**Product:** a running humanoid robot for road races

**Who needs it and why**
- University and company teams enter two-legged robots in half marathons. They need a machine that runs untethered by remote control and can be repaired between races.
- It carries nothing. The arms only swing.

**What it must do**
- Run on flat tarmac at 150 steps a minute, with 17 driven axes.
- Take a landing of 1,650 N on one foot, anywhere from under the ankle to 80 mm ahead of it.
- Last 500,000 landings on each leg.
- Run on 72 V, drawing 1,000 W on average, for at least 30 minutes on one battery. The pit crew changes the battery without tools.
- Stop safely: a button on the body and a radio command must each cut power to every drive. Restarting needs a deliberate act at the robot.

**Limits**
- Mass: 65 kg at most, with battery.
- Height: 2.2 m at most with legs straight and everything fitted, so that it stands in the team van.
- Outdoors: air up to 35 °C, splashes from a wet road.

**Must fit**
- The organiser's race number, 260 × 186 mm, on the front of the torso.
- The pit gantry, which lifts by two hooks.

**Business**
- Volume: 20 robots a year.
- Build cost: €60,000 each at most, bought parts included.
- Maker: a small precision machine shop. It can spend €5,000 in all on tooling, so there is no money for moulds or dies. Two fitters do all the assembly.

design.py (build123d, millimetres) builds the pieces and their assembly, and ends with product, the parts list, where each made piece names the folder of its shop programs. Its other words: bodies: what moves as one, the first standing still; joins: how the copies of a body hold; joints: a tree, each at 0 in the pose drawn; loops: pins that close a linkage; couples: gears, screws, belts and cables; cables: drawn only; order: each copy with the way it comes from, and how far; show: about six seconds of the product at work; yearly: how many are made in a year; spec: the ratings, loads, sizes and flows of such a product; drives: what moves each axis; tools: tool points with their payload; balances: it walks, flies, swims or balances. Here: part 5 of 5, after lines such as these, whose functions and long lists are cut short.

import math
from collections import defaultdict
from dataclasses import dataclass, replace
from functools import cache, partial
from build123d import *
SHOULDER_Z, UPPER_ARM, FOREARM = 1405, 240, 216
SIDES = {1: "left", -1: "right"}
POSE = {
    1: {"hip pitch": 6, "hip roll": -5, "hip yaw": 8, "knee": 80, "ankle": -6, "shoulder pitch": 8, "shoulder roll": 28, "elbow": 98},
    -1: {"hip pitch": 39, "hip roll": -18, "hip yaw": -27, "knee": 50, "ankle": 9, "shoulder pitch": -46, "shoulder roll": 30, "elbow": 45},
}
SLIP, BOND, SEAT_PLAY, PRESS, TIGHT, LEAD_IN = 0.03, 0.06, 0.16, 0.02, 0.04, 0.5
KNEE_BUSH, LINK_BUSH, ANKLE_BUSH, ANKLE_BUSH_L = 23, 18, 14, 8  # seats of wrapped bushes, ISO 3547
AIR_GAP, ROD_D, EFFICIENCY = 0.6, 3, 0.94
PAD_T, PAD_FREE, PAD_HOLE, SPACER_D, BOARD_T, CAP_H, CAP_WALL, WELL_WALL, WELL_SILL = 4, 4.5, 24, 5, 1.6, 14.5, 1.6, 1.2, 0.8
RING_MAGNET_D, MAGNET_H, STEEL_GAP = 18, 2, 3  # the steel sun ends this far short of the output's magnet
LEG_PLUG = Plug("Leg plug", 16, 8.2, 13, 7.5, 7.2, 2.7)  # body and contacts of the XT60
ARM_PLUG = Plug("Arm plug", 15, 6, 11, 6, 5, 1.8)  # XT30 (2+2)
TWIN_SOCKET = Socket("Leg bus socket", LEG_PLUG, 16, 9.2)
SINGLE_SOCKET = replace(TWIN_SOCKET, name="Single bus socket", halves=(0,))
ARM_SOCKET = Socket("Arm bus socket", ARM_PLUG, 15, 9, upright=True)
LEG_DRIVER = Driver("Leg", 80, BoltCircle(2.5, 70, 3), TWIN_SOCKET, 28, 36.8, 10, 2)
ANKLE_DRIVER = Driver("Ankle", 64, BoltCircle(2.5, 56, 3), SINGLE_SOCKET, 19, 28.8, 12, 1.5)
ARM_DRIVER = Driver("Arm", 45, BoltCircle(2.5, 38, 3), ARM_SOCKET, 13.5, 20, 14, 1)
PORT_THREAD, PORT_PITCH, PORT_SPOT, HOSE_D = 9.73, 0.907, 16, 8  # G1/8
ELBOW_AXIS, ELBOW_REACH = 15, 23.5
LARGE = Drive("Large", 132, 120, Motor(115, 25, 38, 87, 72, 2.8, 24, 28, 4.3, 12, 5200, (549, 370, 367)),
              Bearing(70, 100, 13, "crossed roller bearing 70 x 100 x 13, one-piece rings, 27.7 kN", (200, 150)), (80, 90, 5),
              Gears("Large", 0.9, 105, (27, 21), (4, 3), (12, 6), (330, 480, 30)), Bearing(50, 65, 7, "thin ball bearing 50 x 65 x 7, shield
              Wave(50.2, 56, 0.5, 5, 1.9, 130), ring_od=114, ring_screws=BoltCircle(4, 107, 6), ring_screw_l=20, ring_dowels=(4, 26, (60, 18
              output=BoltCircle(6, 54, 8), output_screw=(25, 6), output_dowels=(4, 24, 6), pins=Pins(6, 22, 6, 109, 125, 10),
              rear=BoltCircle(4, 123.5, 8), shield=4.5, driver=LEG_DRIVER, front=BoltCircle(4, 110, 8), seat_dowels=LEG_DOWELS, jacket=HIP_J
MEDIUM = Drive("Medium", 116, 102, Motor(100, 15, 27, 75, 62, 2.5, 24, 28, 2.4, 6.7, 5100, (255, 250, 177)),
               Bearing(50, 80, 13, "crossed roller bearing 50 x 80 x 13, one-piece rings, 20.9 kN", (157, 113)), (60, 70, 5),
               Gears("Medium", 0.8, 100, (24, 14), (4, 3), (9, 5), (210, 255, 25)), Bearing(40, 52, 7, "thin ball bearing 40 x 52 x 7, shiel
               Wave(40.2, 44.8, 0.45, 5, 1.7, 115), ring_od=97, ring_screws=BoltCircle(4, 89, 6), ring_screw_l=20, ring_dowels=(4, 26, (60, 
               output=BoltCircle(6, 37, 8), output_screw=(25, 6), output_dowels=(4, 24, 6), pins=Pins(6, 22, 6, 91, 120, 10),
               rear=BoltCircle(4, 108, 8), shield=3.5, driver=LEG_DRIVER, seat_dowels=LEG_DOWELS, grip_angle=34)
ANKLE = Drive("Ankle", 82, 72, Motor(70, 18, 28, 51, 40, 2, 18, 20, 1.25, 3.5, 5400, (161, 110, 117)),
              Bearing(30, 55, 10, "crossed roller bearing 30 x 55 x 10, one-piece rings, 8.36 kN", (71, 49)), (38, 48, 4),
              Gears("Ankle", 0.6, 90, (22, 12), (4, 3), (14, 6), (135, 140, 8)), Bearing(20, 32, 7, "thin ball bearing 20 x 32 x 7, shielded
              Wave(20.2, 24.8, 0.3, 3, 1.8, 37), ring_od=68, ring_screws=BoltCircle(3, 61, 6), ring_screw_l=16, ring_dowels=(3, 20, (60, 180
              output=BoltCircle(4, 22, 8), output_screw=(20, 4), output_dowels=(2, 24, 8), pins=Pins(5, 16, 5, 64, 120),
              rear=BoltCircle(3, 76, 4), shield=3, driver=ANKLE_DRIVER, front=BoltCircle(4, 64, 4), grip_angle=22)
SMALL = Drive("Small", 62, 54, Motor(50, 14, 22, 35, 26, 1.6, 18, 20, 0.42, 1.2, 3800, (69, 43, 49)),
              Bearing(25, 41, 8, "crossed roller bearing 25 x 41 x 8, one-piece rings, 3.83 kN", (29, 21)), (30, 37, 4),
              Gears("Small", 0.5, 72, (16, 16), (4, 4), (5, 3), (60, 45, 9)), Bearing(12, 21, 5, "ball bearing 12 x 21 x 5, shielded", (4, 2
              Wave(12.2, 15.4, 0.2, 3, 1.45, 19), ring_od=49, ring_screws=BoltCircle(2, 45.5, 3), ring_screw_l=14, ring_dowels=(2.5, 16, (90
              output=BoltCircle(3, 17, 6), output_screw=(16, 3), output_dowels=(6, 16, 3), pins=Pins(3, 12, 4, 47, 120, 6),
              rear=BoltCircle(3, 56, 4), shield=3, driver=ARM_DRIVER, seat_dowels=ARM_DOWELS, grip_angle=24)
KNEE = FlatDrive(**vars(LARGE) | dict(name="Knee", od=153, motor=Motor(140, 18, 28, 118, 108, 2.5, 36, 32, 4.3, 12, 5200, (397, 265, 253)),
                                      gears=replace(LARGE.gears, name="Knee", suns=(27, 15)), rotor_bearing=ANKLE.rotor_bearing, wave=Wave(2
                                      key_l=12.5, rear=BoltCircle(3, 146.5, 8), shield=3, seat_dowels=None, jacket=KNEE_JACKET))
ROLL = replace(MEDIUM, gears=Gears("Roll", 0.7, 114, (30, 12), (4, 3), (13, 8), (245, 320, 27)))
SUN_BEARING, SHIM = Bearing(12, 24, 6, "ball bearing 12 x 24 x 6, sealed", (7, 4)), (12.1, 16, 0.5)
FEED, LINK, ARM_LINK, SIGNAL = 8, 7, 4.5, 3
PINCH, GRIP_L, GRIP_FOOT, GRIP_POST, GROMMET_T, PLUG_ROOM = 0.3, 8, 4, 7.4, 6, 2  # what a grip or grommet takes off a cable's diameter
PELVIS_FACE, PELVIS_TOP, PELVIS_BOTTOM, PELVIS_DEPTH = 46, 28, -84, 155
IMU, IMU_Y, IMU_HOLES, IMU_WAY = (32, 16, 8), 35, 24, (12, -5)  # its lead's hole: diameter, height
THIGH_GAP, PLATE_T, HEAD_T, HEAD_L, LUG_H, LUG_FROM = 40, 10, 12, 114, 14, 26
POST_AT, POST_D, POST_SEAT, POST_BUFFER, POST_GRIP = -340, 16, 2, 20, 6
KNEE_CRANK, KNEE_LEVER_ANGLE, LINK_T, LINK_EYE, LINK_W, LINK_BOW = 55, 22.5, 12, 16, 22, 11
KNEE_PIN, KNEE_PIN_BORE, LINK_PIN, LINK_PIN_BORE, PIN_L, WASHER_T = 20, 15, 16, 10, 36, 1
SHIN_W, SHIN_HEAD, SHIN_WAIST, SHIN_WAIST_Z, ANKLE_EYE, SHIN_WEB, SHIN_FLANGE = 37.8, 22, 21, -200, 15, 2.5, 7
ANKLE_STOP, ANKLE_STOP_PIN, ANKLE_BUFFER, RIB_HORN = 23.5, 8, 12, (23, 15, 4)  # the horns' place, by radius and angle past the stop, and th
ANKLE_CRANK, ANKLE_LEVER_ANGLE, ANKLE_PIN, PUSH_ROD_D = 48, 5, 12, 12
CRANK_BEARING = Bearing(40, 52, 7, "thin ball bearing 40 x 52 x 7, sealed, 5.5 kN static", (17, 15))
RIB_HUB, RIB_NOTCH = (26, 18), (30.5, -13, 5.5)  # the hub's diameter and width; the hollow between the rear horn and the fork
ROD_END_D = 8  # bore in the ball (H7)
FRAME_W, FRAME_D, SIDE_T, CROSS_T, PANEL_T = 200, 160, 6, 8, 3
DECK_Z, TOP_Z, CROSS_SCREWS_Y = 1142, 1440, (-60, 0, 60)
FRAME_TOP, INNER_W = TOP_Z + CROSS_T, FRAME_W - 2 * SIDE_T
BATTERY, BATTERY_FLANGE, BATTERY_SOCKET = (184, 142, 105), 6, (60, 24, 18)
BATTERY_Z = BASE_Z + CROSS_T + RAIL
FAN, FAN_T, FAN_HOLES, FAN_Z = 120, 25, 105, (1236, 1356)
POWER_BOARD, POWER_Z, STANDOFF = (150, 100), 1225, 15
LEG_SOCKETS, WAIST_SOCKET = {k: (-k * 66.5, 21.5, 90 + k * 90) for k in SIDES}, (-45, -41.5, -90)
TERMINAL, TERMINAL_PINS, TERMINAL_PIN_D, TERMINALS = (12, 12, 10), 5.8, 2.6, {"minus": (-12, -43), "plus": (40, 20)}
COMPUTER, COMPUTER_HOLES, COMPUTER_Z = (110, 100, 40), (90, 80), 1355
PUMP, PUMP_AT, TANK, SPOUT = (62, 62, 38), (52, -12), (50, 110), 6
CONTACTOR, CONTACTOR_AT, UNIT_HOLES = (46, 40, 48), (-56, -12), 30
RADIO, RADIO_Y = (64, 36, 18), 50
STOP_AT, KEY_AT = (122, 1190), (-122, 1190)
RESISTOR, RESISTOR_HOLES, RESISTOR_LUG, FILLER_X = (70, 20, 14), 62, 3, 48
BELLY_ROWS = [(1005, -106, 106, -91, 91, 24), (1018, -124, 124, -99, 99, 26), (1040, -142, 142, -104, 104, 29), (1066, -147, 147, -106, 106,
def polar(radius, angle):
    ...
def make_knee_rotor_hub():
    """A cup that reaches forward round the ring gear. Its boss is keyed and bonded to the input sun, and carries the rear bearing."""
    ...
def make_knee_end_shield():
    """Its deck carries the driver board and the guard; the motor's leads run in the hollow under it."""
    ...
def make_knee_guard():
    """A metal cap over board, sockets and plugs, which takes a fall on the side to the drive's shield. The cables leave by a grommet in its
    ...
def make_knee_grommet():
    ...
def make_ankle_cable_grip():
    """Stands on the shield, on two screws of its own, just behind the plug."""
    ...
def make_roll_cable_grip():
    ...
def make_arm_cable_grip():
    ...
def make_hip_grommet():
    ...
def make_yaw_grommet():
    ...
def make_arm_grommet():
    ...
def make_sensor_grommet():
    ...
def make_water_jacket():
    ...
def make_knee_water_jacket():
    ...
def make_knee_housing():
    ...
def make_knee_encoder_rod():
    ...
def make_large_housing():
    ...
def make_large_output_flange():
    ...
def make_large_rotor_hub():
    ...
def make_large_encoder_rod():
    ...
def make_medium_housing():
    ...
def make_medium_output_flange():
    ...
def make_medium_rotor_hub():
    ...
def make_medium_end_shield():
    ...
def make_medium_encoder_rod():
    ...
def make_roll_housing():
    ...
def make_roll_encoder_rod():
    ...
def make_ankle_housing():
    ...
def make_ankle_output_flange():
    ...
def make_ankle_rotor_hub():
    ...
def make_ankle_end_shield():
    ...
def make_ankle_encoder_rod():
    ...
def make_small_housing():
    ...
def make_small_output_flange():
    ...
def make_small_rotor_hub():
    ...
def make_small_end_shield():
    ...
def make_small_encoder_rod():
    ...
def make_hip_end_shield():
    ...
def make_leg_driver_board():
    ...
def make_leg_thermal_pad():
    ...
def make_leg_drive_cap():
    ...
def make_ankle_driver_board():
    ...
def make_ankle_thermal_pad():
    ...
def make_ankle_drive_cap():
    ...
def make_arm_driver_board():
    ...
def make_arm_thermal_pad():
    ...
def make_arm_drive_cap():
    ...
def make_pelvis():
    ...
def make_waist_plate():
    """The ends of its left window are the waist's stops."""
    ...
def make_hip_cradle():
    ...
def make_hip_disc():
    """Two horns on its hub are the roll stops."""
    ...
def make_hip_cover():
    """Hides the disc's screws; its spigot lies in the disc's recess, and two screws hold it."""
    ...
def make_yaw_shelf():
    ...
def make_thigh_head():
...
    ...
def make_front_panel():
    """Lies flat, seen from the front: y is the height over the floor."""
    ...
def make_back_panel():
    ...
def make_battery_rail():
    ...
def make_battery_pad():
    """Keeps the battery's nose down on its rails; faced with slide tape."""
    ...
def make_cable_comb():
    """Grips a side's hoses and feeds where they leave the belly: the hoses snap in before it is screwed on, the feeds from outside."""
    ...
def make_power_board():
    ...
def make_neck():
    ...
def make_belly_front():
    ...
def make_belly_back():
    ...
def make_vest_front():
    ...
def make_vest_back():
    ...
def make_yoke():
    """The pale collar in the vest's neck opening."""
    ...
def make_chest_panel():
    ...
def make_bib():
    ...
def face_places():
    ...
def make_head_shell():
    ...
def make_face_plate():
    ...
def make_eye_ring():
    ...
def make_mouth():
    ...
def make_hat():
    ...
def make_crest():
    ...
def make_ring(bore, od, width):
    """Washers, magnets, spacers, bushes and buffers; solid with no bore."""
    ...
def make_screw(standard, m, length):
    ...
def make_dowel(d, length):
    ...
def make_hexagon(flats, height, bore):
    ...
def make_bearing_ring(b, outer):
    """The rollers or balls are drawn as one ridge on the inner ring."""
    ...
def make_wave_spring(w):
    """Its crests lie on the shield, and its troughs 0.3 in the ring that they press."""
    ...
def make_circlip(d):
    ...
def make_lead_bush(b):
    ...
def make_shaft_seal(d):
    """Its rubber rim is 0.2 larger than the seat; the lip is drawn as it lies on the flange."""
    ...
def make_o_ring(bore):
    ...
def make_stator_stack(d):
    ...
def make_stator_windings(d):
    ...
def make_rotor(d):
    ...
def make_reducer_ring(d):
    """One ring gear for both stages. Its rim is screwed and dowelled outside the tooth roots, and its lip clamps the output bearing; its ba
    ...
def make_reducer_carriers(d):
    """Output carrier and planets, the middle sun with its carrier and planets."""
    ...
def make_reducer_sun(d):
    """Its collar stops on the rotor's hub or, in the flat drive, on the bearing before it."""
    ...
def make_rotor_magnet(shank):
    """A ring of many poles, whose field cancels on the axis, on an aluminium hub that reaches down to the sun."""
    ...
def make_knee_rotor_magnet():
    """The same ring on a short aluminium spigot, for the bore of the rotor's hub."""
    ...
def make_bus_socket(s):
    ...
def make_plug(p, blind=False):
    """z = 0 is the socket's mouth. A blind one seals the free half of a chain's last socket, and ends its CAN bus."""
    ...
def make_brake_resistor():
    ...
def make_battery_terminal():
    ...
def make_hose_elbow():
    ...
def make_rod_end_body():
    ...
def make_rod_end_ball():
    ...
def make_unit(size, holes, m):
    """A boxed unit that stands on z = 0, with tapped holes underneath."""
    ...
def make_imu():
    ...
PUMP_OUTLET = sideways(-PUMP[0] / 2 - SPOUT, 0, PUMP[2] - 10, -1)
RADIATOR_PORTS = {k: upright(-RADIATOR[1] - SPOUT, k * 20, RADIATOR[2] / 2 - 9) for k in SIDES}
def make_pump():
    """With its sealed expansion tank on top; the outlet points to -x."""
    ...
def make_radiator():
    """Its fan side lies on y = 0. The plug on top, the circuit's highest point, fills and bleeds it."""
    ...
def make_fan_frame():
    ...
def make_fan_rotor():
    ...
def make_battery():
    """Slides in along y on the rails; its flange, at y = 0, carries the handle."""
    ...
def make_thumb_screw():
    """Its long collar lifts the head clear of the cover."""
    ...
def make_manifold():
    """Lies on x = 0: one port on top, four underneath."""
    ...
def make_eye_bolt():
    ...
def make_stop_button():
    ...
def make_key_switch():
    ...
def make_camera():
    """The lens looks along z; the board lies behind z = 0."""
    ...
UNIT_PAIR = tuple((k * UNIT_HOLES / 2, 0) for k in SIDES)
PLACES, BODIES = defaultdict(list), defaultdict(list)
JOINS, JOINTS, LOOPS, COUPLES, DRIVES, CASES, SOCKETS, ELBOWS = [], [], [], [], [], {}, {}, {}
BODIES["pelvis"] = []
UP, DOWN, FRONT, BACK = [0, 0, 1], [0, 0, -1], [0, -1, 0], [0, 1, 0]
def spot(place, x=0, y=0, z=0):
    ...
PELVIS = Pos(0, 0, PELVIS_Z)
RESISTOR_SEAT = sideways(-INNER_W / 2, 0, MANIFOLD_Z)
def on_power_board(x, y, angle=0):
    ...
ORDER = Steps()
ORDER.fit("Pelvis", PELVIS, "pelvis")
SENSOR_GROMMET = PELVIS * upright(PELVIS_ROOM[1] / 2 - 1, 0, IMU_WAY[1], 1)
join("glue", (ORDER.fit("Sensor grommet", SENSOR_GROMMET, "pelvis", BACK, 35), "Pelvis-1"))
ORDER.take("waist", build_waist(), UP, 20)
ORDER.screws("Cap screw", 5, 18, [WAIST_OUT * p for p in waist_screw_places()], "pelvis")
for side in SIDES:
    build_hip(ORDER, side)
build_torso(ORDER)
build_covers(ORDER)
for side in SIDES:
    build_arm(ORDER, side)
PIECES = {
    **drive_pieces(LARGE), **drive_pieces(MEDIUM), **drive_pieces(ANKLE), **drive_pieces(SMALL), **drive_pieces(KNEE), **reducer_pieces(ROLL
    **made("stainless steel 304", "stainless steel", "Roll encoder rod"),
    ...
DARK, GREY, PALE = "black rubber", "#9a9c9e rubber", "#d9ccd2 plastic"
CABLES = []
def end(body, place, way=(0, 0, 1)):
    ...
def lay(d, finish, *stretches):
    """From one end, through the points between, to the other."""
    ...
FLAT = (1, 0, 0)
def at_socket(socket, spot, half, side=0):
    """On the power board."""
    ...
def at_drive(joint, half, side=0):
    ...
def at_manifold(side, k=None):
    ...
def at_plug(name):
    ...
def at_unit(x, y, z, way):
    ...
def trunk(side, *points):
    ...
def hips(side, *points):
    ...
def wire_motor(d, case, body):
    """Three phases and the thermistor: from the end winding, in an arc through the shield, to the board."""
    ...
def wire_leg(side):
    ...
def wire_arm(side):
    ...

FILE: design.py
def wire_torso():
    body, front = partial(trunk, 1), -FRAME_D / 2
    socket_y, socket_top = front + BATTERY_SOCKET[2] - 6.5, BATTERY_Z + (BATTERY[2] + BATTERY_SOCKET[1]) / 2
    deck, computer_back, computer_low = DECK_Z + CROSS_T, front + COMPUTER[2], COMPUTER_Z - COMPUTER[1] / 2
    contactor_top, radio_front, radio_z = deck + CONTACTOR[2], RADIO_Y - RADIO[1] / 2, FRAME_TOP + RADIO[2] / 2
    lay(FEED, "red rubber", at_unit(-24, socket_y, socket_top, UP), body((-30, -67, 1143), (-40, -53, 1167)), at_unit(-44, CONTACTOR_AT[1] - CONTACTOR[1] / 2, deck + 24, FRONT))
    lay(FEED, "red rubber", at_unit(CONTACTOR_AT[0] + 10, CONTACTOR_AT[1] + 10, contactor_top, UP), end("torso", on_power_board(*TERMINALS["plus"]) * Pos(0, 0, TERMINAL[2])))
    lay(FEED, DARK, at_unit(12, socket_y, socket_top, UP), body((12, -67, 1139)),
        end("torso", on_power_board(*TERMINALS["minus"], -90) * Pos(TERMINAL[0] / 2, 0, TERMINAL[2] - 4), FLAT))
    lay(SIGNAL, DARK, at_unit(-8, socket_y, socket_top, UP), body((-8, -65, 1139), (-13, -45, 1170)), at_plug("logic"))
    lay(LINK, DARK, at_socket(SINGLE_SOCKET, WAIST_SOCKET, 0), body((45, -68, 1135), (43, -74, 1080)), at_unit(18, -73, 1038, (-2, 1, -2)), at_drive("waist", 1))
    for side, name, (x, z) in zip(SIDES, ("stop", "key"), (STOP_AT, KEY_AT)):
        lay(SIGNAL, DARK, at_plug(name), trunk(side, (72, -44, 1267), (123, -32, 1254), (130, 29, 1200)), at_unit(x, BELLY_ROWS[-1][4] - 34, z, FRONT))
    lay(SIGNAL + 1, "red rubber", at_plug("brake"), end("torso", RESISTOR_SEAT * Pos(8 - RESISTOR[0] / 2, 0, RESISTOR[2] - 4), (-1, 0, 0)))
    lay(SIGNAL, DARK, at_plug("cut-out"), end("torso", RESISTOR_SEAT * Pos(-10, -4, RESISTOR[2])))
    lay(SIGNAL, DARK, at_plug("coil"), body((-58, -34, 1251)), at_unit(-70, CONTACTOR_AT[1] - 10, contactor_top, UP))
    lay(SIGNAL, DARK, at_plug("pump"), body((40, -40, 1249)), at_unit(28, PUMP_AT[1] - 26, deck + PUMP[2], UP))
    lay(SIGNAL + 1, GREY, at_plug("bus"), body((25, -46, 1278)), at_unit(24, computer_back - 5, computer_low, DOWN))
    lay(SIGNAL + 1, DARK, at_plug("computer"), body((4, -45, 1279)), at_unit(4, computer_back - 5, computer_low, DOWN))
    lay(SIGNAL, DARK, at_plug("radio"), body((-21, -33, 1295), (-40, -34, 1426), (-36, -8, 1462)), at_unit(-26, radio_front, radio_z, FRONT))
    lay(SIGNAL, GREY, at_unit(26, radio_front, radio_z, FRONT), body((33, -12, 1457), (34, -44, 1438)), at_unit(32, computer_back - 15, computer_low + COMPUTER[1], UP))
    lay(SIGNAL, DARK, at_plug("upper fan"), body((-54, -8, 1284), (-82, 47, 1325)), at_unit(0.25 - FAN / 2, (FRAME_D - FAN_T) / 2, FAN_Z[1] - 20, (-1, 0, 0)))
    lay(SIGNAL, DARK, at_plug("lower fan"), body((-60, -10, 1264), (-82, 48, 1258)), at_unit(0.25 - FAN / 2, (FRAME_D - FAN_T) / 2, FAN_Z[0] + 20, (-1, 0, 0)))
    lay(SIGNAL, GREY, at_unit(-48, computer_back, computer_low + 12, BACK), body((-77, -9, 1315), (-131, 20, 1260), (-137, 66, 1120), (-119, 79, 1040), (-104, 84, 1001)),
        hips(1, (-49, 124, 947), (-6, 94, 901)), end("pelvis", SENSOR_GROMMET * Pos(0, 0, GROMMET_T / 2), DOWN), end("pelvis", PELVIS * Pos(0, IMU_Y, PELVIS_TOP - IMU[2]), DOWN))
    for side, place in zip(SIDES, face_places()):
        lay(SIGNAL, DARK, end("torso", place * Pos(0, 0, -10), DOWN), trunk(side, (17, -19, 1560), (4, 1, 1500), (4, 2, 1440), (5, -14, 1398)),
            at_unit(side * 8, computer_back, COMPUTER_Z + 30, BACK))
    pump, radiator = PLACES["Pump"][0], PLACES["Radiator"][0]
    lay(HOSE_D, PALE, end("torso", pump * PUMP_OUTLET), body((-10, -12, 1189), (-23, -12, 1226), (-12, -25, 1381)), end("torso", radiator * RADIATOR_PORTS[-1]))
    lay(HOSE_D, PALE, end("torso", radiator * RADIATOR_PORTS[1]), body((32, -14, 1406), (75, -8, 1345), (104, -1, 1288)), at_manifold(1))
    lay(HOSE_D, PALE, at_manifold(-1), body((-85, 3, 1306), (-10, 2, 1350), (39, -8, 1336)), end("torso", pump * Pos(0, 0, PUMP[2] + TANK[1] + SPOUT)))


# Rails
#   72 V drive bus (60 to 84 V, 15 A when running, 150 A peak): battery with its 125 A fuse, its socket, contactor, power board, a fuse for each feed,
#   and one more on each ankle board. Above 88 V a chopper, fed by the bus itself, puts the brake resistor across it, through a 10 A fuse that melts
#   before the resistor has had its 1 kJ. The bridges are 150 V parts, each with a suppressor and a ceramic DC link that keeps the ripple under 8 V.
#   72 V logic feed (2 A): the pack's 3 A fuse, battery socket, fuse, key switch, the power board's two converters; it stays live when the contactor is open.
#   12 V (3.3 A) from each: one for the computer; one for radio, pump, two fans and the contactor's coil, each by a lead from its plug.
#   5 V (1.5 A) from the computer's USB ports: two cameras and the inertial unit.
#   12 V and 3.3 V (0.2 A) on each driver board, from its own converter: gate drivers; controller, CAN and encoders.
# Drives: each motor has three phase leads and its thermistor's to the driver board behind it (leg board 105 A peak, ankle 32 A, arm 8 A), which also
# carries both encoder chips. All boards are lacquered against water. Supply and CAN share a cable and loop from socket to socket:
#   leg socket, hip pitch, hip roll, hip yaw;  leg socket, knee, ankle;  arm socket, shoulder pitch, shoulder roll, elbow;  waist socket, waist.
#   The five CAN buses (the pack is on the waist's), the coolant's flow and heat, the chopper's and the stop's state and the enable reach the computer in the "bus" lead.
#   Each bus has two terminators: a leg's on hip yaw and ankle, an arm's and the waist's on the last drive and on the power board.
#   No drive has a brake. Each leg drive's board shorts its motor's phases when its supply is gone: a capacitor keeps the bridge's lower switches on.
# Stop: the stop button, the brake resistor's cut-out, the radio's relay and the computer's enable lie in series with the contactor's coil, so each
# cuts all drives. The contactor holds itself by its auxiliary contact: after a stop, only the key's start position closes it again.
for drive in CASES.values():
    wire_motor(*drive)
for side in SIDES:
    wire_leg(side)
    wire_arm(side)
wire_torso()

STRIDE = [(47, -12, -19, 50, 5, -40, 26, 60),  # touch-down
          (35, -8, -14, 68, 34, -24, 25, 66),  # mid-stance
          (27, -6, -10, 59, 34, 2, 24, 80),  # the sole lies flat until it is lifted: the ankle does not push off
          (-8, -4, 3, 74, 20, 26, 25, 96),  # in the air
          (-9, -4, 4, 100, -25, 34, 27, 106),
          (27, -7, -12, 126, -15, 16, 26, 100),  # heel up
          (58, -15, -22, 106, 0, -14, 25, 82),
          (61, -17, -22, 66, 6, -38, 26, 66)]  # reach
WAIST_SWING, STRIDES, PHASE_SECONDS = 7, 2, 0.35


def running(phase):
    angles = {side: zip(POSE[side].items(), STRIDE[(phase + (1 + side) * len(STRIDE) // 4) % len(STRIDE)]) for side in SIDES}
    move = {f"{SIDES[side]} {name}": angle - drawn for side in SIDES for (name, drawn), angle in angles[side]}
    return {**move, "waist": round(polar(-WAIST_SWING, 360 * phase / len(STRIDE))[0], 1)}


SHOW = [{"move": running(phase), "seconds": PHASE_SECONDS, "steady": True} for phase in range(1, STRIDES * len(STRIDE))]
SHOW.append({"move": dict.fromkeys(running(0), 0), "seconds": 2 * PHASE_SECONDS})

if __name__ == "__main__":
    assembly = Compound(children=[
        PLACES["Pelvis"][0] * make_pelvis(),  # Pelvis-1
        PLACES["Sensor grommet"][0] * make_sensor_grommet(),  # Sensor grommet-1
        *[at * make_lead_bush(LEG_DRIVER) for at in PLACES["Leg lead bush"]],  # Leg lead bush
        *[at * make_ring(0, ROD_D, MAGNET_H) for at in PLACES["Output magnet"]],  # Output magnet
        *[at * make_rotor_magnet(LARGE.shank) for at in PLACES["Leg rotor magnet"]],  # Leg rotor magnet
        *[at * make_leg_thermal_pad() for at in PLACES["Leg thermal pad"]],  # Leg thermal pad
        *[at * make_ring(2.7, SPACER_D, PAD_T) for at in PLACES["Board spacer"]],  # Board spacer
        *[at * make_leg_driver_board() for at in PLACES["Leg driver board"]],  # Leg driver board
        *[at * make_bus_socket(TWIN_SOCKET) for at in PLACES["Leg bus socket"]],  # Leg bus socket
        *[at * make_bus_socket(SINGLE_SOCKET) for at in PLACES["Single bus socket"]],  # Single bus socket
        *[at * make_plug(LEG_PLUG) for at in PLACES["Leg plug"]],  # Leg plug
        *[at * make_leg_drive_cap() for at in PLACES["Leg drive cap"]],  # Leg drive cap
        PLACES["Waist plate"][0] * make_waist_plate(),  # Waist plate-1
        PLACES["Inertial unit"][0] * make_imu(),  # Inertial unit-1
        *[at * make_hip_grommet() for at in PLACES["Hip grommet"]],  # Hip grommet
        *[at * make_o_ring(120) for at in PLACES["O-ring 120"]],  # O-ring 120
        *[at * make_o_ring(122) for at in PLACES["O-ring 122"]],  # O-ring 122
        *[at * make_o_ring(144) for at in PLACES["O-ring 144"]],  # O-ring 144
        *[at * make_o_ring(146) for at in PLACES["O-ring 146"]],  # O-ring 146
        *[at * make_water_jacket() for at in PLACES["Water jacket"]],  # Water jacket
        *[at * make_hip_end_shield() for at in PLACES["Hip end shield"]],  # Hip end shield
        *[at * make_hose_elbow() for at in PLACES["Hose elbow"]],  # Hose elbow
        *[at * make_hip_cradle() for at in PLACES["Hip cradle"]],  # Hip cradle
        *[at * make_hip_disc() for at in PLACES["Hip disc"]],  # Hip disc
        *[at * make_yaw_shelf() for at in PLACES["Yaw shelf"]],  # Yaw shelf
        *[at * make_medium_housing() for at in PLACES["Yaw housing"]],  # Yaw housing
        *[at * make_thigh_head() for at in PLACES["Thigh head"]],  # Thigh head
        *[at * make_thigh_plate() for at in PLACES["Thigh plate"]],  # Thigh plate
        *[at * make_thigh_post() for at in PLACES["Thigh post"]],  # Thigh post
        *[at * make_knee_grommet() for at in PLACES["Knee grommet"]],  # Knee grommet
        *[at * make_knee_guard() for at in PLACES["Knee guard"]],  # Knee guard
        PLACES["Knee crank"][0] * make_knee_crank(),  # Knee crank-1
        PLACES["Left shin"][0] * make_left_shin(),  # Left shin-1
        *[at * make_ring(KNEE_PIN + 0.2, 35, WASHER_T) for at in PLACES["Knee thrust washer"]],  # Knee thrust washer
        *[at * make_lead_bush(ARM_DRIVER) for at in PLACES["Arm lead bush"]],  # Arm lead bush
        *[at * make_rotor_magnet(SMALL.shank) for at in PLACES["Arm rotor magnet"]],  # Arm rotor magnet
        *[at * make_arm_thermal_pad() for at in PLACES["Arm thermal pad"]],  # Arm thermal pad
        *[at * make_arm_driver_board() for at in PLACES["Arm driver board"]],  # Arm driver board
        *[at * make_bus_socket(ARM_SOCKET) for at in PLACES["Arm bus socket"]],  # Arm bus socket
        *[at * make_plug(ARM_PLUG) for at in PLACES["Arm plug"]],  # Arm plug
        *[at * make_arm_drive_cap() for at in PLACES["Arm drive cap"]],  # Arm drive cap
        *[at * make_ankle_cable_grip() for at in PLACES["Ankle cable grip"]],  # Ankle cable grip
        *[at * make_ankle_crank() for at in PLACES["Ankle crank"]],  # Ankle crank
        *[at * make_foot_rib() for at in PLACES["Foot rib"]],  # Foot rib
        *[at * make_foot_plate() for at in PLACES["Foot plate"]],  # Foot plate
        *[at * make_sole() for at in PLACES["Sole"]],  # Sole
        *[at * make_ring(ANKLE_PIN + 0.2, 26, WASHER_T) for at in PLACES["Ankle thrust washer"]],  # Ankle thrust washer
        *[at * make_pivot_pin() for at in PLACES["Pivot pin"]],  # Pivot pin
        *[at * make_rod_pin() for at in PLACES["Rod pin"]],  # Rod pin
        *[at * make_circlip(ANKLE_PIN) for at in PLACES["Circlip 12"]],  # Circlip 12
        *[at * make_circlip(ROD_END_D) for at in PLACES["Circlip 8"]],  # Circlip 8
        *[at * make_crank_cap() for at in PLACES["Crank cap"]],  # Crank cap
        *[at * make_bearing_ring(CRANK_BEARING, outer=True) for at in PLACES["Crank bearing outer ring"]],  # Crank bearing outer ring
        *[at * make_bearing_ring(CRANK_BEARING, outer=False) for at in PLACES["Crank bearing inner ring"]],  # Crank bearing inner ring
        *[at * make_push_rod() for at in PLACES["Push rod"]],  # Push rod
        *[at * make_rod_end_body() for at in PLACES["Rod end body"]],  # Rod end body

        *[at * make_rod_end_ball() for at in PLACES["Rod end ball"]],  # Rod end ball
        *[at * make_hexagon(13, 4, 8) for at in PLACES["Lock nut"]],  # Lock nut
        *[at * make_knee_link() for at in PLACES["Knee link"]],  # Knee link
        *[at * make_crank_pin() for at in PLACES["Crank pin"]],  # Crank pin
        *[at * make_lever_pin() for at in PLACES["Lever pin"]],  # Lever pin
        *[at * make_knee_pin() for at in PLACES["Knee pin"]],  # Knee pin
        *[at * make_circlip(LINK_PIN) for at in PLACES["Circlip 16"]],  # Circlip 16
        *[at * make_circlip(KNEE_PIN) for at in PLACES["Circlip 20"]],  # Circlip 20
        PLACES["Left thigh cover"][0] * make_left_thigh_cover(),  # Left thigh cover-1
        *[at * make_hip_cover() for at in PLACES["Hip cover"]],  # Hip cover
        PLACES["Right shin"][0] * make_right_shin(),  # Right shin-1
        PLACES["Right thigh cover"][0] * make_right_thigh_cover(),  # Right thigh cover-1
        PLACES["Base plate"][0] * make_base_plate(),  # Base plate-1
        *[at * make_battery_rail() for at in PLACES["Battery rail"]],  # Battery rail
        *[at * make_side_plate() for at in PLACES["Side plate"]],  # Side plate
        *[at * make_arm_grommet() for at in PLACES["Arm grommet"]],  # Arm grommet
        *[at * make_shoulder_post() for at in PLACES["Shoulder post"]],  # Shoulder post
        *[at * make_manifold() for at in PLACES["Manifold"]],  # Manifold
        *[at * make_cable_comb() for at in PLACES["Cable comb"]],  # Cable comb
        PLACES["Deck plate"][0] * make_deck_plate(),  # Deck plate-1
        *[at * make_battery_pad() for at in PLACES["Battery pad"]],  # Battery pad
        PLACES["Pump"][0] * make_pump(),  # Pump-1
        PLACES["Contactor"][0] * make_unit(CONTACTOR, UNIT_PAIR, 4),  # Contactor-1
        PLACES["Top plate"][0] * make_top_plate(),  # Top plate-1
        PLACES["Neck"][0] * make_neck(),  # Neck-1
        PLACES["Radio"][0] * make_unit(RADIO, UNIT_PAIR, 4),  # Radio-1
        *[at * make_eye_bolt() for at in PLACES["Lifting eye"]],  # Lifting eye
        PLACES["Front panel"][0] * make_front_panel(),  # Front panel-1
        *[at * make_hexagon(5.5, STANDOFF, 3) for at in PLACES["Stand-off"]],  # Stand-off
        PLACES["Power board"][0] * make_power_board(),  # Power board-1
        *[at * make_battery_terminal() for at in PLACES["Battery terminal"]],  # Battery terminal
        PLACES["Computer"][0] * make_unit(COMPUTER, tuple(grid(*COMPUTER_HOLES)), 3),  # Computer-1
        PLACES["Battery socket"][0] * make_unit(BATTERY_SOCKET, UNIT_PAIR, 4),  # Battery socket-1
        PLACES["Radiator"][0] * make_radiator(),  # Radiator-1
        *[at * make_fan_frame() for at in PLACES["Fan frame"]],  # Fan frame
        *[at * make_fan_rotor() for at in PLACES["Fan rotor"]],  # Fan rotor
        PLACES["Back panel"][0] * make_back_panel(),  # Back panel-1
        PLACES["Belly front"][0] * make_belly_front(),  # Belly front-1
        PLACES["Bib"][0] * make_bib(),  # Bib-1
        PLACES["Belly back"][0] * make_belly_back(),  # Belly back-1
        PLACES["Stop button"][0] * make_stop_button(),  # Stop button-1
        PLACES["Stop button nut"][0] * make_ring(16, 20, 4),  # Stop button nut-1
        PLACES["Vest front"][0] * make_vest_front(),  # Vest front-1
        PLACES["Chest panel"][0] * make_chest_panel(),  # Chest panel-1
        PLACES["Vest back"][0] * make_vest_back(),  # Vest back-1
        PLACES["Yoke"][0] * make_yoke(),  # Yoke-1
        PLACES["Head shell"][0] * make_head_shell(),  # Head shell-1
        PLACES["Face plate"][0] * make_face_plate(),  # Face plate-1
        PLACES["Mouth"][0] * make_mouth(),  # Mouth-1
        *[at * make_eye_ring() for at in PLACES["Eye ring"]],  # Eye ring
        *[at * make_camera() for at in PLACES["Camera"]],  # Camera
        PLACES["Hat"][0] * make_hat(),  # Hat-1
        PLACES["Crest"][0] * make_crest(),  # Crest-1
        PLACES["Battery"][0] * make_battery(),  # Battery-1
        *[at * make_thumb_screw() for at in PLACES["Thumb screw"]],  # Thumb screw
        *[at * make_arm_cradle() for at in PLACES["Arm cradle"]],  # Arm cradle
        PLACES["Left upper arm"][0] * make_left_upper_arm(),  # Left upper arm-1
        *[at * make_forearm() for at in PLACES["Forearm"]],  # Forearm
        *[at * make_forearm_sleeve() for at in PLACES["Forearm sleeve"]],  # Forearm sleeve
        PLACES["Right upper arm"][0] * make_right_upper_arm(),  # Right upper arm-1
        *[at * make_large_housing() for at in PLACES["Large housing"]],  # Large housing
        *[at * make_shaft_seal(LARGE) for at in PLACES["Large shaft seal"]],  # Large shaft seal
        *[at * make_bearing_ring(LARGE.main, outer=True) for at in PLACES["Large output bearing outer ring"]],  # Large output bearing outer ring
        *[at * make_bearing_ring(LARGE.main, outer=False) for at in PLACES["Large output bearing inner ring"]],  # Large output bearing inner ring
        *[at * make_reducer_ring(LARGE) for at in PLACES["Large reducer ring"]],  # Large reducer ring
        *[at * make_reducer_carriers(LARGE) for at in PLACES["Large reducer carriers"]],  # Large reducer carriers
        *[at * make_reducer_sun(LARGE) for at in PLACES["Large reducer sun"]],  # Large reducer sun
        *[at * make_large_output_flange() for at in PLACES["Large output flange"]],  # Large output flange
        *[at * make_stator_stack(LARGE) for at in PLACES["Large stator stack"]],  # Large stator stack
        *[at * make_stator_windings(LARGE) for at in PLACES["Large stator windings"]],  # Large stator windings
        *[at * make_bearing_ring(LARGE.rotor_bearing, outer=True) for at in PLACES["Large rotor bearing outer ring"]],  # Large rotor bearing outer ring
        *[at * make_bearing_ring(LARGE.rotor_bearing, outer=False) for at in PLACES["Large rotor bearing inner ring"]],  # Large rotor bearing inner ring
        *[at * make_large_rotor_hub() for at in PLACES["Large rotor hub"]],  # Large rotor hub
        *[at * make_rotor(LARGE) for at in PLACES["Large rotor"]],  # Large rotor
        *[at * make_wave_spring(LARGE.wave) for at in PLACES["Large wave spring"]],  # Large wave spring
        *[at * make_large_encoder_rod() for at in PLACES["Large encoder rod"]],  # Large encoder rod
        *[at * make_knee_housing() for at in PLACES["Knee housing"]],  # Knee housing
        *[at * make_knee_water_jacket() for at in PLACES["Knee water jacket"]],  # Knee water jacket
        *[at * make_stator_stack(KNEE) for at in PLACES["Knee stator stack"]],  # Knee stator stack
        *[at * make_stator_windings(KNEE) for at in PLACES["Knee stator windings"]],  # Knee stator windings
        *[at * make_bearing_ring(SUN_BEARING, outer=True) for at in PLACES["Sun bearing outer ring"]],  # Sun bearing outer ring
        *[at * make_bearing_ring(SUN_BEARING, outer=False) for at in PLACES["Sun bearing inner ring"]],  # Sun bearing inner ring
        *[at * make_ring(*SHIM) for at in PLACES["Sun shim"]],  # Sun shim
        *[at * make_knee_rotor_hub() for at in PLACES["Knee rotor hub"]],  # Knee rotor hub
        *[at * make_rotor(KNEE) for at in PLACES["Knee rotor"]],  # Knee rotor
        *[at * make_bearing_ring(KNEE.rotor_bearing, outer=True) for at in PLACES["Knee rotor bearing outer ring"]],  # Knee rotor bearing outer ring
        *[at * make_bearing_ring(KNEE.rotor_bearing, outer=False) for at in PLACES["Knee rotor bearing inner ring"]],  # Knee rotor bearing inner ring
        *[at * make_wave_spring(KNEE.wave) for at in PLACES["Knee wave spring"]],  # Knee wave spring
        *[at * make_knee_end_shield() for at in PLACES["Knee end shield"]],  # Knee end shield
        *[at * make_knee_encoder_rod() for at in PLACES["Knee encoder rod"]],  # Knee encoder rod
        *[at * make_knee_rotor_magnet() for at in PLACES["Knee rotor magnet"]],  # Knee rotor magnet
        PLACES["Medium housing"][0] * make_medium_housing(),  # Medium housing-1
        *[at * make_shaft_seal(MEDIUM) for at in PLACES["Medium shaft seal"]],  # Medium shaft seal
        *[at * make_bearing_ring(MEDIUM.main, outer=True) for at in PLACES["Medium output bearing outer ring"]],  # Medium output bearing outer ring
        *[at * make_bearing_ring(MEDIUM.main, outer=False) for at in PLACES["Medium output bearing inner ring"]],  # Medium output bearing inner ring
        *[at * make_reducer_ring(MEDIUM) for at in PLACES["Medium reducer ring"]],  # Medium reducer ring
        *[at * make_reducer_carriers(MEDIUM) for at in PLACES["Medium reducer carriers"]],  # Medium reducer carriers
        *[at * make_reducer_sun(MEDIUM) for at in PLACES["Medium reducer sun"]],  # Medium reducer sun
        *[at * make_medium_output_flange() for at in PLACES["Medium output flange"]],  # Medium output flange
        *[at * make_stator_stack(MEDIUM) for at in PLACES["Medium stator stack"]],  # Medium stator stack
        *[at * make_stator_windings(MEDIUM) for at in PLACES["Medium stator windings"]],  # Medium stator windings
        *[at * make_bearing_ring(MEDIUM.rotor_bearing, outer=True) for at in PLACES["Medium rotor bearing outer ring"]],  # Medium rotor bearing outer ring
        *[at * make_bearing_ring(MEDIUM.rotor_bearing, outer=False) for at in PLACES["Medium rotor bearing inner ring"]],  # Medium rotor bearing inner ring
        *[at * make_medium_rotor_hub() for at in PLACES["Medium rotor hub"]],  # Medium rotor hub
        *[at * make_rotor(MEDIUM) for at in PLACES["Medium rotor"]],  # Medium rotor
        *[at * make_wave_spring(MEDIUM.wave) for at in PLACES["Medium wave spring"]],  # Medium wave spring
        *[at * make_medium_end_shield() for at in PLACES["Medium end shield"]],  # Medium end shield
        *[at * make_medium_encoder_rod() for at in PLACES["Medium encoder rod"]],  # Medium encoder rod
        *[at * make_ankle_housing() for at in PLACES["Ankle housing"]],  # Ankle housing
        *[at * make_shaft_seal(ANKLE) for at in PLACES["Ankle shaft seal"]],  # Ankle shaft seal
        *[at * make_bearing_ring(ANKLE.main, outer=True) for at in PLACES["Ankle output bearing outer ring"]],  # Ankle output bearing outer ring
        *[at * make_bearing_ring(ANKLE.main, outer=False) for at in PLACES["Ankle output bearing inner ring"]],  # Ankle output bearing inner ring
        *[at * make_reducer_ring(ANKLE) for at in PLACES["Ankle reducer ring"]],  # Ankle reducer ring
        *[at * make_reducer_carriers(ANKLE) for at in PLACES["Ankle reducer carriers"]],  # Ankle reducer carriers
        *[at * make_reducer_sun(ANKLE) for at in PLACES["Ankle reducer sun"]],  # Ankle reducer sun
        *[at * make_ankle_output_flange() for at in PLACES["Ankle output flange"]],  # Ankle output flange
        *[at * make_stator_stack(ANKLE) for at in PLACES["Ankle stator stack"]],  # Ankle stator stack
        *[at * make_stator_windings(ANKLE) for at in PLACES["Ankle stator windings"]],  # Ankle stator windings
        *[at * make_bearing_ring(ANKLE.rotor_bearing, outer=True) for at in PLACES["Ankle rotor bearing outer ring"]],  # Ankle rotor bearing outer ring
        *[at * make_bearing_ring(ANKLE.rotor_bearing, outer=False) for at in PLACES["Ankle rotor bearing inner ring"]],  # Ankle rotor bearing inner ring
        *[at * make_ankle_rotor_hub() for at in PLACES["Ankle rotor hub"]],  # Ankle rotor hub
        *[at * make_rotor(ANKLE) for at in PLACES["Ankle rotor"]],  # Ankle rotor
        *[at * make_wave_spring(ANKLE.wave) for at in PLACES["Ankle wave spring"]],  # Ankle wave spring
        *[at * make_ankle_end_shield() for at in PLACES["Ankle end shield"]],  # Ankle end shield
        *[at * make_ankle_encoder_rod() for at in PLACES["Ankle encoder rod"]],  # Ankle encoder rod
        *[at * make_lead_bush(ANKLE_DRIVER) for at in PLACES["Ankle lead bush"]],  # Ankle lead bush
        *[at * make_ankle_thermal_pad() for at in PLACES["Ankle thermal pad"]],  # Ankle thermal pad
        *[at * make_ankle_driver_board() for at in PLACES["Ankle driver board"]],  # Ankle driver board
        *[at * make_ankle_drive_cap() for at in PLACES["Ankle drive cap"]],  # Ankle drive cap
        *[at * make_small_housing() for at in PLACES["Small housing"]],  # Small housing
        *[at * make_shaft_seal(SMALL) for at in PLACES["Small shaft seal"]],  # Small shaft seal
        *[at * make_bearing_ring(SMALL.main, outer=True) for at in PLACES["Small output bearing outer ring"]],  # Small output bearing outer ring
        *[at * make_bearing_ring(SMALL.main, outer=False) for at in PLACES["Small output bearing inner ring"]],  # Small output bearing inner ring
        *[at * make_reducer_ring(SMALL) for at in PLACES["Small reducer ring"]],  # Small reducer ring
        *[at * make_reducer_carriers(SMALL) for at in PLACES["Small reducer carriers"]],  # Small reducer carriers
        *[at * make_reducer_sun(SMALL) for at in PLACES["Small reducer sun"]],  # Small reducer sun
        *[at * make_small_output_flange() for at in PLACES["Small output flange"]],  # Small output flange
        *[at * make_stator_stack(SMALL) for at in PLACES["Small stator stack"]],  # Small stator stack
        *[at * make_stator_windings(SMALL) for at in PLACES["Small stator windings"]],  # Small stator windings
        *[at * make_bearing_ring(SMALL.rotor_bearing, outer=True) for at in PLACES["Small rotor bearing outer ring"]],  # Small rotor bearing outer ring
        *[at * make_bearing_ring(SMALL.rotor_bearing, outer=False) for at in PLACES["Small rotor bearing inner ring"]],  # Small rotor bearing inner ring
        *[at * make_small_rotor_hub() for at in PLACES["Small rotor hub"]],  # Small rotor hub
        *[at * make_rotor(SMALL) for at in PLACES["Small rotor"]],  # Small rotor
        *[at * make_wave_spring(SMALL.wave) for at in PLACES["Small wave spring"]],  # Small wave spring
        *[at * make_small_end_shield() for at in PLACES["Small end shield"]],  # Small end shield
        *[at * make_small_encoder_rod() for at in PLACES["Small encoder rod"]],  # Small encoder rod
        *[at * make_ring(LARGE.pins.d, LARGE.pins.buffer, LARGE.pins.proud) for at in PLACES["Leg stop buffer"]],  # Leg stop buffer
        *[at * make_plug(LEG_PLUG, blind=True) for at in PLACES["Leg end plug"]],  # Leg end plug
        *[at * make_roll_housing() for at in PLACES["Roll housing"]],  # Roll housing
        *[at * make_reducer_ring(ROLL) for at in PLACES["Roll reducer ring"]],  # Roll reducer ring
        *[at * make_reducer_carriers(ROLL) for at in PLACES["Roll reducer carriers"]],  # Roll reducer carriers
        *[at * make_reducer_sun(ROLL) for at in PLACES["Roll reducer sun"]],  # Roll reducer sun
        *[at * make_roll_encoder_rod() for at in PLACES["Roll encoder rod"]],  # Roll encoder rod
        *[at * make_roll_cable_grip() for at in PLACES["Roll cable grip"]],  # Roll cable grip
        *[at * make_yaw_grommet() for at in PLACES["Yaw grommet"]],  # Yaw grommet
        *[at * make_ring(KNEE_PIN + SLIP, KNEE_BUSH + TIGHT, PLATE_T) for at in PLACES["Knee bush"]],  # Knee bush
        *[at * make_ring(POST_D, POST_BUFFER, SHIN_W) for at in PLACES["Knee stop buffer"]],  # Knee stop buffer
        *[at * make_reducer_ring(KNEE) for at in PLACES["Knee reducer ring"]],  # Knee reducer ring
        *[at * make_reducer_carriers(KNEE) for at in PLACES["Knee reducer carriers"]],  # Knee reducer carriers
        *[at * make_reducer_sun(KNEE) for at in PLACES["Knee reducer sun"]],  # Knee reducer sun
        *[at * make_ring(ANKLE_PIN + SLIP, ANKLE_BUSH + TIGHT, ANKLE_BUSH_L) for at in PLACES["Ankle bush"]],  # Ankle bush
        *[at * make_ring(ANKLE_STOP_PIN, ANKLE_BUFFER, RIB_HUB[1] + 2 * WASHER_T) for at in PLACES["Ankle stop buffer"]],  # Ankle stop buffer
        *[at * make_plug(ARM_PLUG, blind=True) for at in PLACES["Arm end plug"]],  # Arm end plug
        *[at * make_ring(LINK_PIN + SLIP, LINK_BUSH + TIGHT, LINK_T) for at in PLACES["Link bush"]],  # Link bush
        PLACES["Right knee crank"][0] * make_right_knee_crank(),  # Right knee crank-1
        *[at * make_ring(SMALL.pins.d, SMALL.pins.buffer, SMALL.pins.proud) for at in PLACES["Arm stop buffer"]],  # Arm stop buffer
        PLACES["Brake resistor"][0] * make_brake_resistor(),  # Brake resistor-1
        PLACES["Key switch"][0] * make_key_switch(),  # Key switch-1
        PLACES["Key switch nut"][0] * make_ring(16, 20, 4),  # Key switch nut-1
        *[at * make_arm_cable_grip() for at in PLACES["Arm cable grip"]],  # Arm cable grip
        *[at * make_screw("ISO7380", 3, 35) for at in PLACES["Button screw M3x35"]],  # Button screw M3x35
        *[at * make_screw("ISO4762", 2, 14) for at in PLACES["Cap screw M2x14"]],  # Cap screw M2x14
        *[at * make_screw("ISO4762", 2.5, 10) for at in PLACES["Cap screw M2.5x10"]],  # Cap screw M2.5x10
        *[at * make_screw("ISO4762", 2.5, 12) for at in PLACES["Cap screw M2.5x12"]],  # Cap screw M2.5x12
        *[at * make_screw("ISO4762", 3, 6) for at in PLACES["Cap screw M3x6"]],  # Cap screw M3x6
        *[at * make_screw("ISO4762", 3, 8) for at in PLACES["Cap screw M3x8"]],  # Cap screw M3x8
        *[at * make_screw("ISO4762", 3, 10) for at in PLACES["Cap screw M3x10"]],  # Cap screw M3x10
        *[at * make_screw("ISO4762", 3, 12) for at in PLACES["Cap screw M3x12"]],  # Cap screw M3x12
        *[at * make_screw("ISO4762", 3, 14) for at in PLACES["Cap screw M3x14"]],  # Cap screw M3x14
        *[at * make_screw("ISO4762", 3, 16) for at in PLACES["Cap screw M3x16"]],  # Cap screw M3x16
        *[at * make_screw("ISO4762", 3, 20) for at in PLACES["Cap screw M3x20"]],  # Cap screw M3x20
        *[at * make_screw("ISO4762", 3, 28) for at in PLACES["Cap screw M3x28"]],  # Cap screw M3x28
        *[at * make_screw("ISO4762", 3, 35) for at in PLACES["Cap screw M3x35"]],  # Cap screw M3x35
        *[at * make_screw("ISO4762", 4, 12) for at in PLACES["Cap screw M4x12"]],  # Cap screw M4x12
        *[at * make_screw("ISO4762", 4, 14) for at in PLACES["Cap screw M4x14"]],  # Cap screw M4x14
        *[at * make_screw("ISO4762", 4, 16) for at in PLACES["Cap screw M4x16"]],  # Cap screw M4x16
        *[at * make_screw("ISO4762", 4, 20) for at in PLACES["Cap screw M4x20"]],  # Cap screw M4x20
        *[at * make_screw("ISO4762", 4, 28) for at in PLACES["Cap screw M4x28"]],  # Cap screw M4x28
        *[at * make_screw("ISO4762", 4, 35) for at in PLACES["Cap screw M4x35"]],  # Cap screw M4x35
        *[at * make_screw("ISO4762", 5, 14) for at in PLACES["Cap screw M5x14"]],  # Cap screw M5x14
        *[at * make_screw("ISO4762", 5, 18) for at in PLACES["Cap screw M5x18"]],  # Cap screw M5x18
        *[at * make_screw("ISO4762", 6, 16) for at in PLACES["Cap screw M6x16"]],  # Cap screw M6x16
        *[at * make_screw("ISO4762", 6, 25) for at in PLACES["Cap screw M6x25"]],  # Cap screw M6x25
        *[at * make_screw("ISO10642", 2, 8) for at in PLACES["Countersunk screw M2x8"]],  # Countersunk screw M2x8
        *[at * make_screw("ISO10642", 3, 6) for at in PLACES["Countersunk screw M3x6"]],  # Countersunk screw M3x6
        *[at * make_screw("ISO10642", 3, 10) for at in PLACES["Countersunk screw M3x10"]],  # Countersunk screw M3x10
        *[at * make_screw("ISO10642", 4, 12) for at in PLACES["Countersunk screw M4x12"]],  # Countersunk screw M4x12
        *[at * make_screw("ISO10642", 4, 14) for at in PLACES["Countersunk screw M4x14"]],  # Countersunk screw M4x14
        *[at * make_screw("ISO10642", 4, 16) for at in PLACES["Countersunk screw M4x16"]],  # Countersunk screw M4x16
        *[at * make_screw("ISO10642", 6, 16) for at in PLACES["Countersunk screw M6x16"]],  # Countersunk screw M6x16
        *[at * make_dowel(2.5, 16) for at in PLACES["Dowel 2.5x16"]],  # Dowel 2.5x16
        *[at * make_dowel(3, 12) for at in PLACES["Dowel 3x12"]],  # Dowel 3x12
        *[at * make_dowel(3, 16) for at in PLACES["Dowel 3x16"]],  # Dowel 3x16
        *[at * make_dowel(3, 20) for at in PLACES["Dowel 3x20"]],  # Dowel 3x20
        *[at * make_dowel(3, 32) for at in PLACES["Dowel 3x32"]],  # Dowel 3x32
        *[at * make_dowel(4, 16) for at in PLACES["Dowel 4x16"]],  # Dowel 4x16
        *[at * make_dowel(4, 24) for at in PLACES["Dowel 4x24"]],  # Dowel 4x24
        *[at * make_dowel(4, 26) for at in PLACES["Dowel 4x26"]],  # Dowel 4x26
        *[at * make_dowel(5, 16) for at in PLACES["Dowel 5x16"]],  # Dowel 5x16
        *[at * make_dowel(6, 22) for at in PLACES["Dowel 6x22"]],  # Dowel 6x22
        *[at * make_dowel(6, 24) for at in PLACES["Dowel 6x24"]],  # Dowel 6x24
        *[at * make_dowel(8, 24) for at in PLACES["Dowel 8x24"]],  # Dowel 8x24
        *[at * make_dowel(8, 36) for at in PLACES["Dowel 8x36"]],  # Dowel 8x36
        *[at * make_dowel(8, 60) for at in PLACES["Dowel 8x60"]],  # Dowel 8x60
        *[at * make_screw("TAPPING", 2.9, 13) for at in PLACES["Tapping screw M2.9x13"]],  # Tapping screw M2.9x13
    ])

product = {
    "name": "Running humanoid robot",
    "yearly": 20,
    "pieces": PIECES,
    "bodies": dict(BODIES),
    "joins": JOINS,
    "joints": JOINTS,
    "loops": LOOPS,
    "couples": COUPLES,
    "drives": DRIVES,  # speeds are without load, at 72 V
    "balances": True,
    "cables": CABLES,
    "order": ORDER.steps,
    "show": SHOW,
    "tools": [{"on": f"Forearm sleeve-{k + 1}", "at": spot(at, z=FOREARM), "payload_kg": 0} for k, at in enumerate(PLACES["Forearm sleeve"])],  # no hands: the arms only swing
    "spec": {
        "grams": 50000,
        "volts": 72,
        "watts": 1000,
        # A landing at three times its weight, under the ankle and on the middle of the foot; what it asks of the knee and of the hip's roll drive
        "loads": [*({"on": "Foot plate-2", "newtons": 1650, "way": UP, "at": spot(PLACES["Foot plate"][1], y=y)} for y in (0, -80)),
                  {"joint": "right knee", "newton_metres": 408}, {"joint": "right hip roll", "newton_metres": 297}],
        "flows": [{"of": "water", "bar": 1.5, "bore": 4, **{key: spot(at, ELBOW_REACH - 2, 0, ELBOW_AXIS) for key, at in zip(("in", "out"), ELBOWS["left knee"])}}],
    },
}
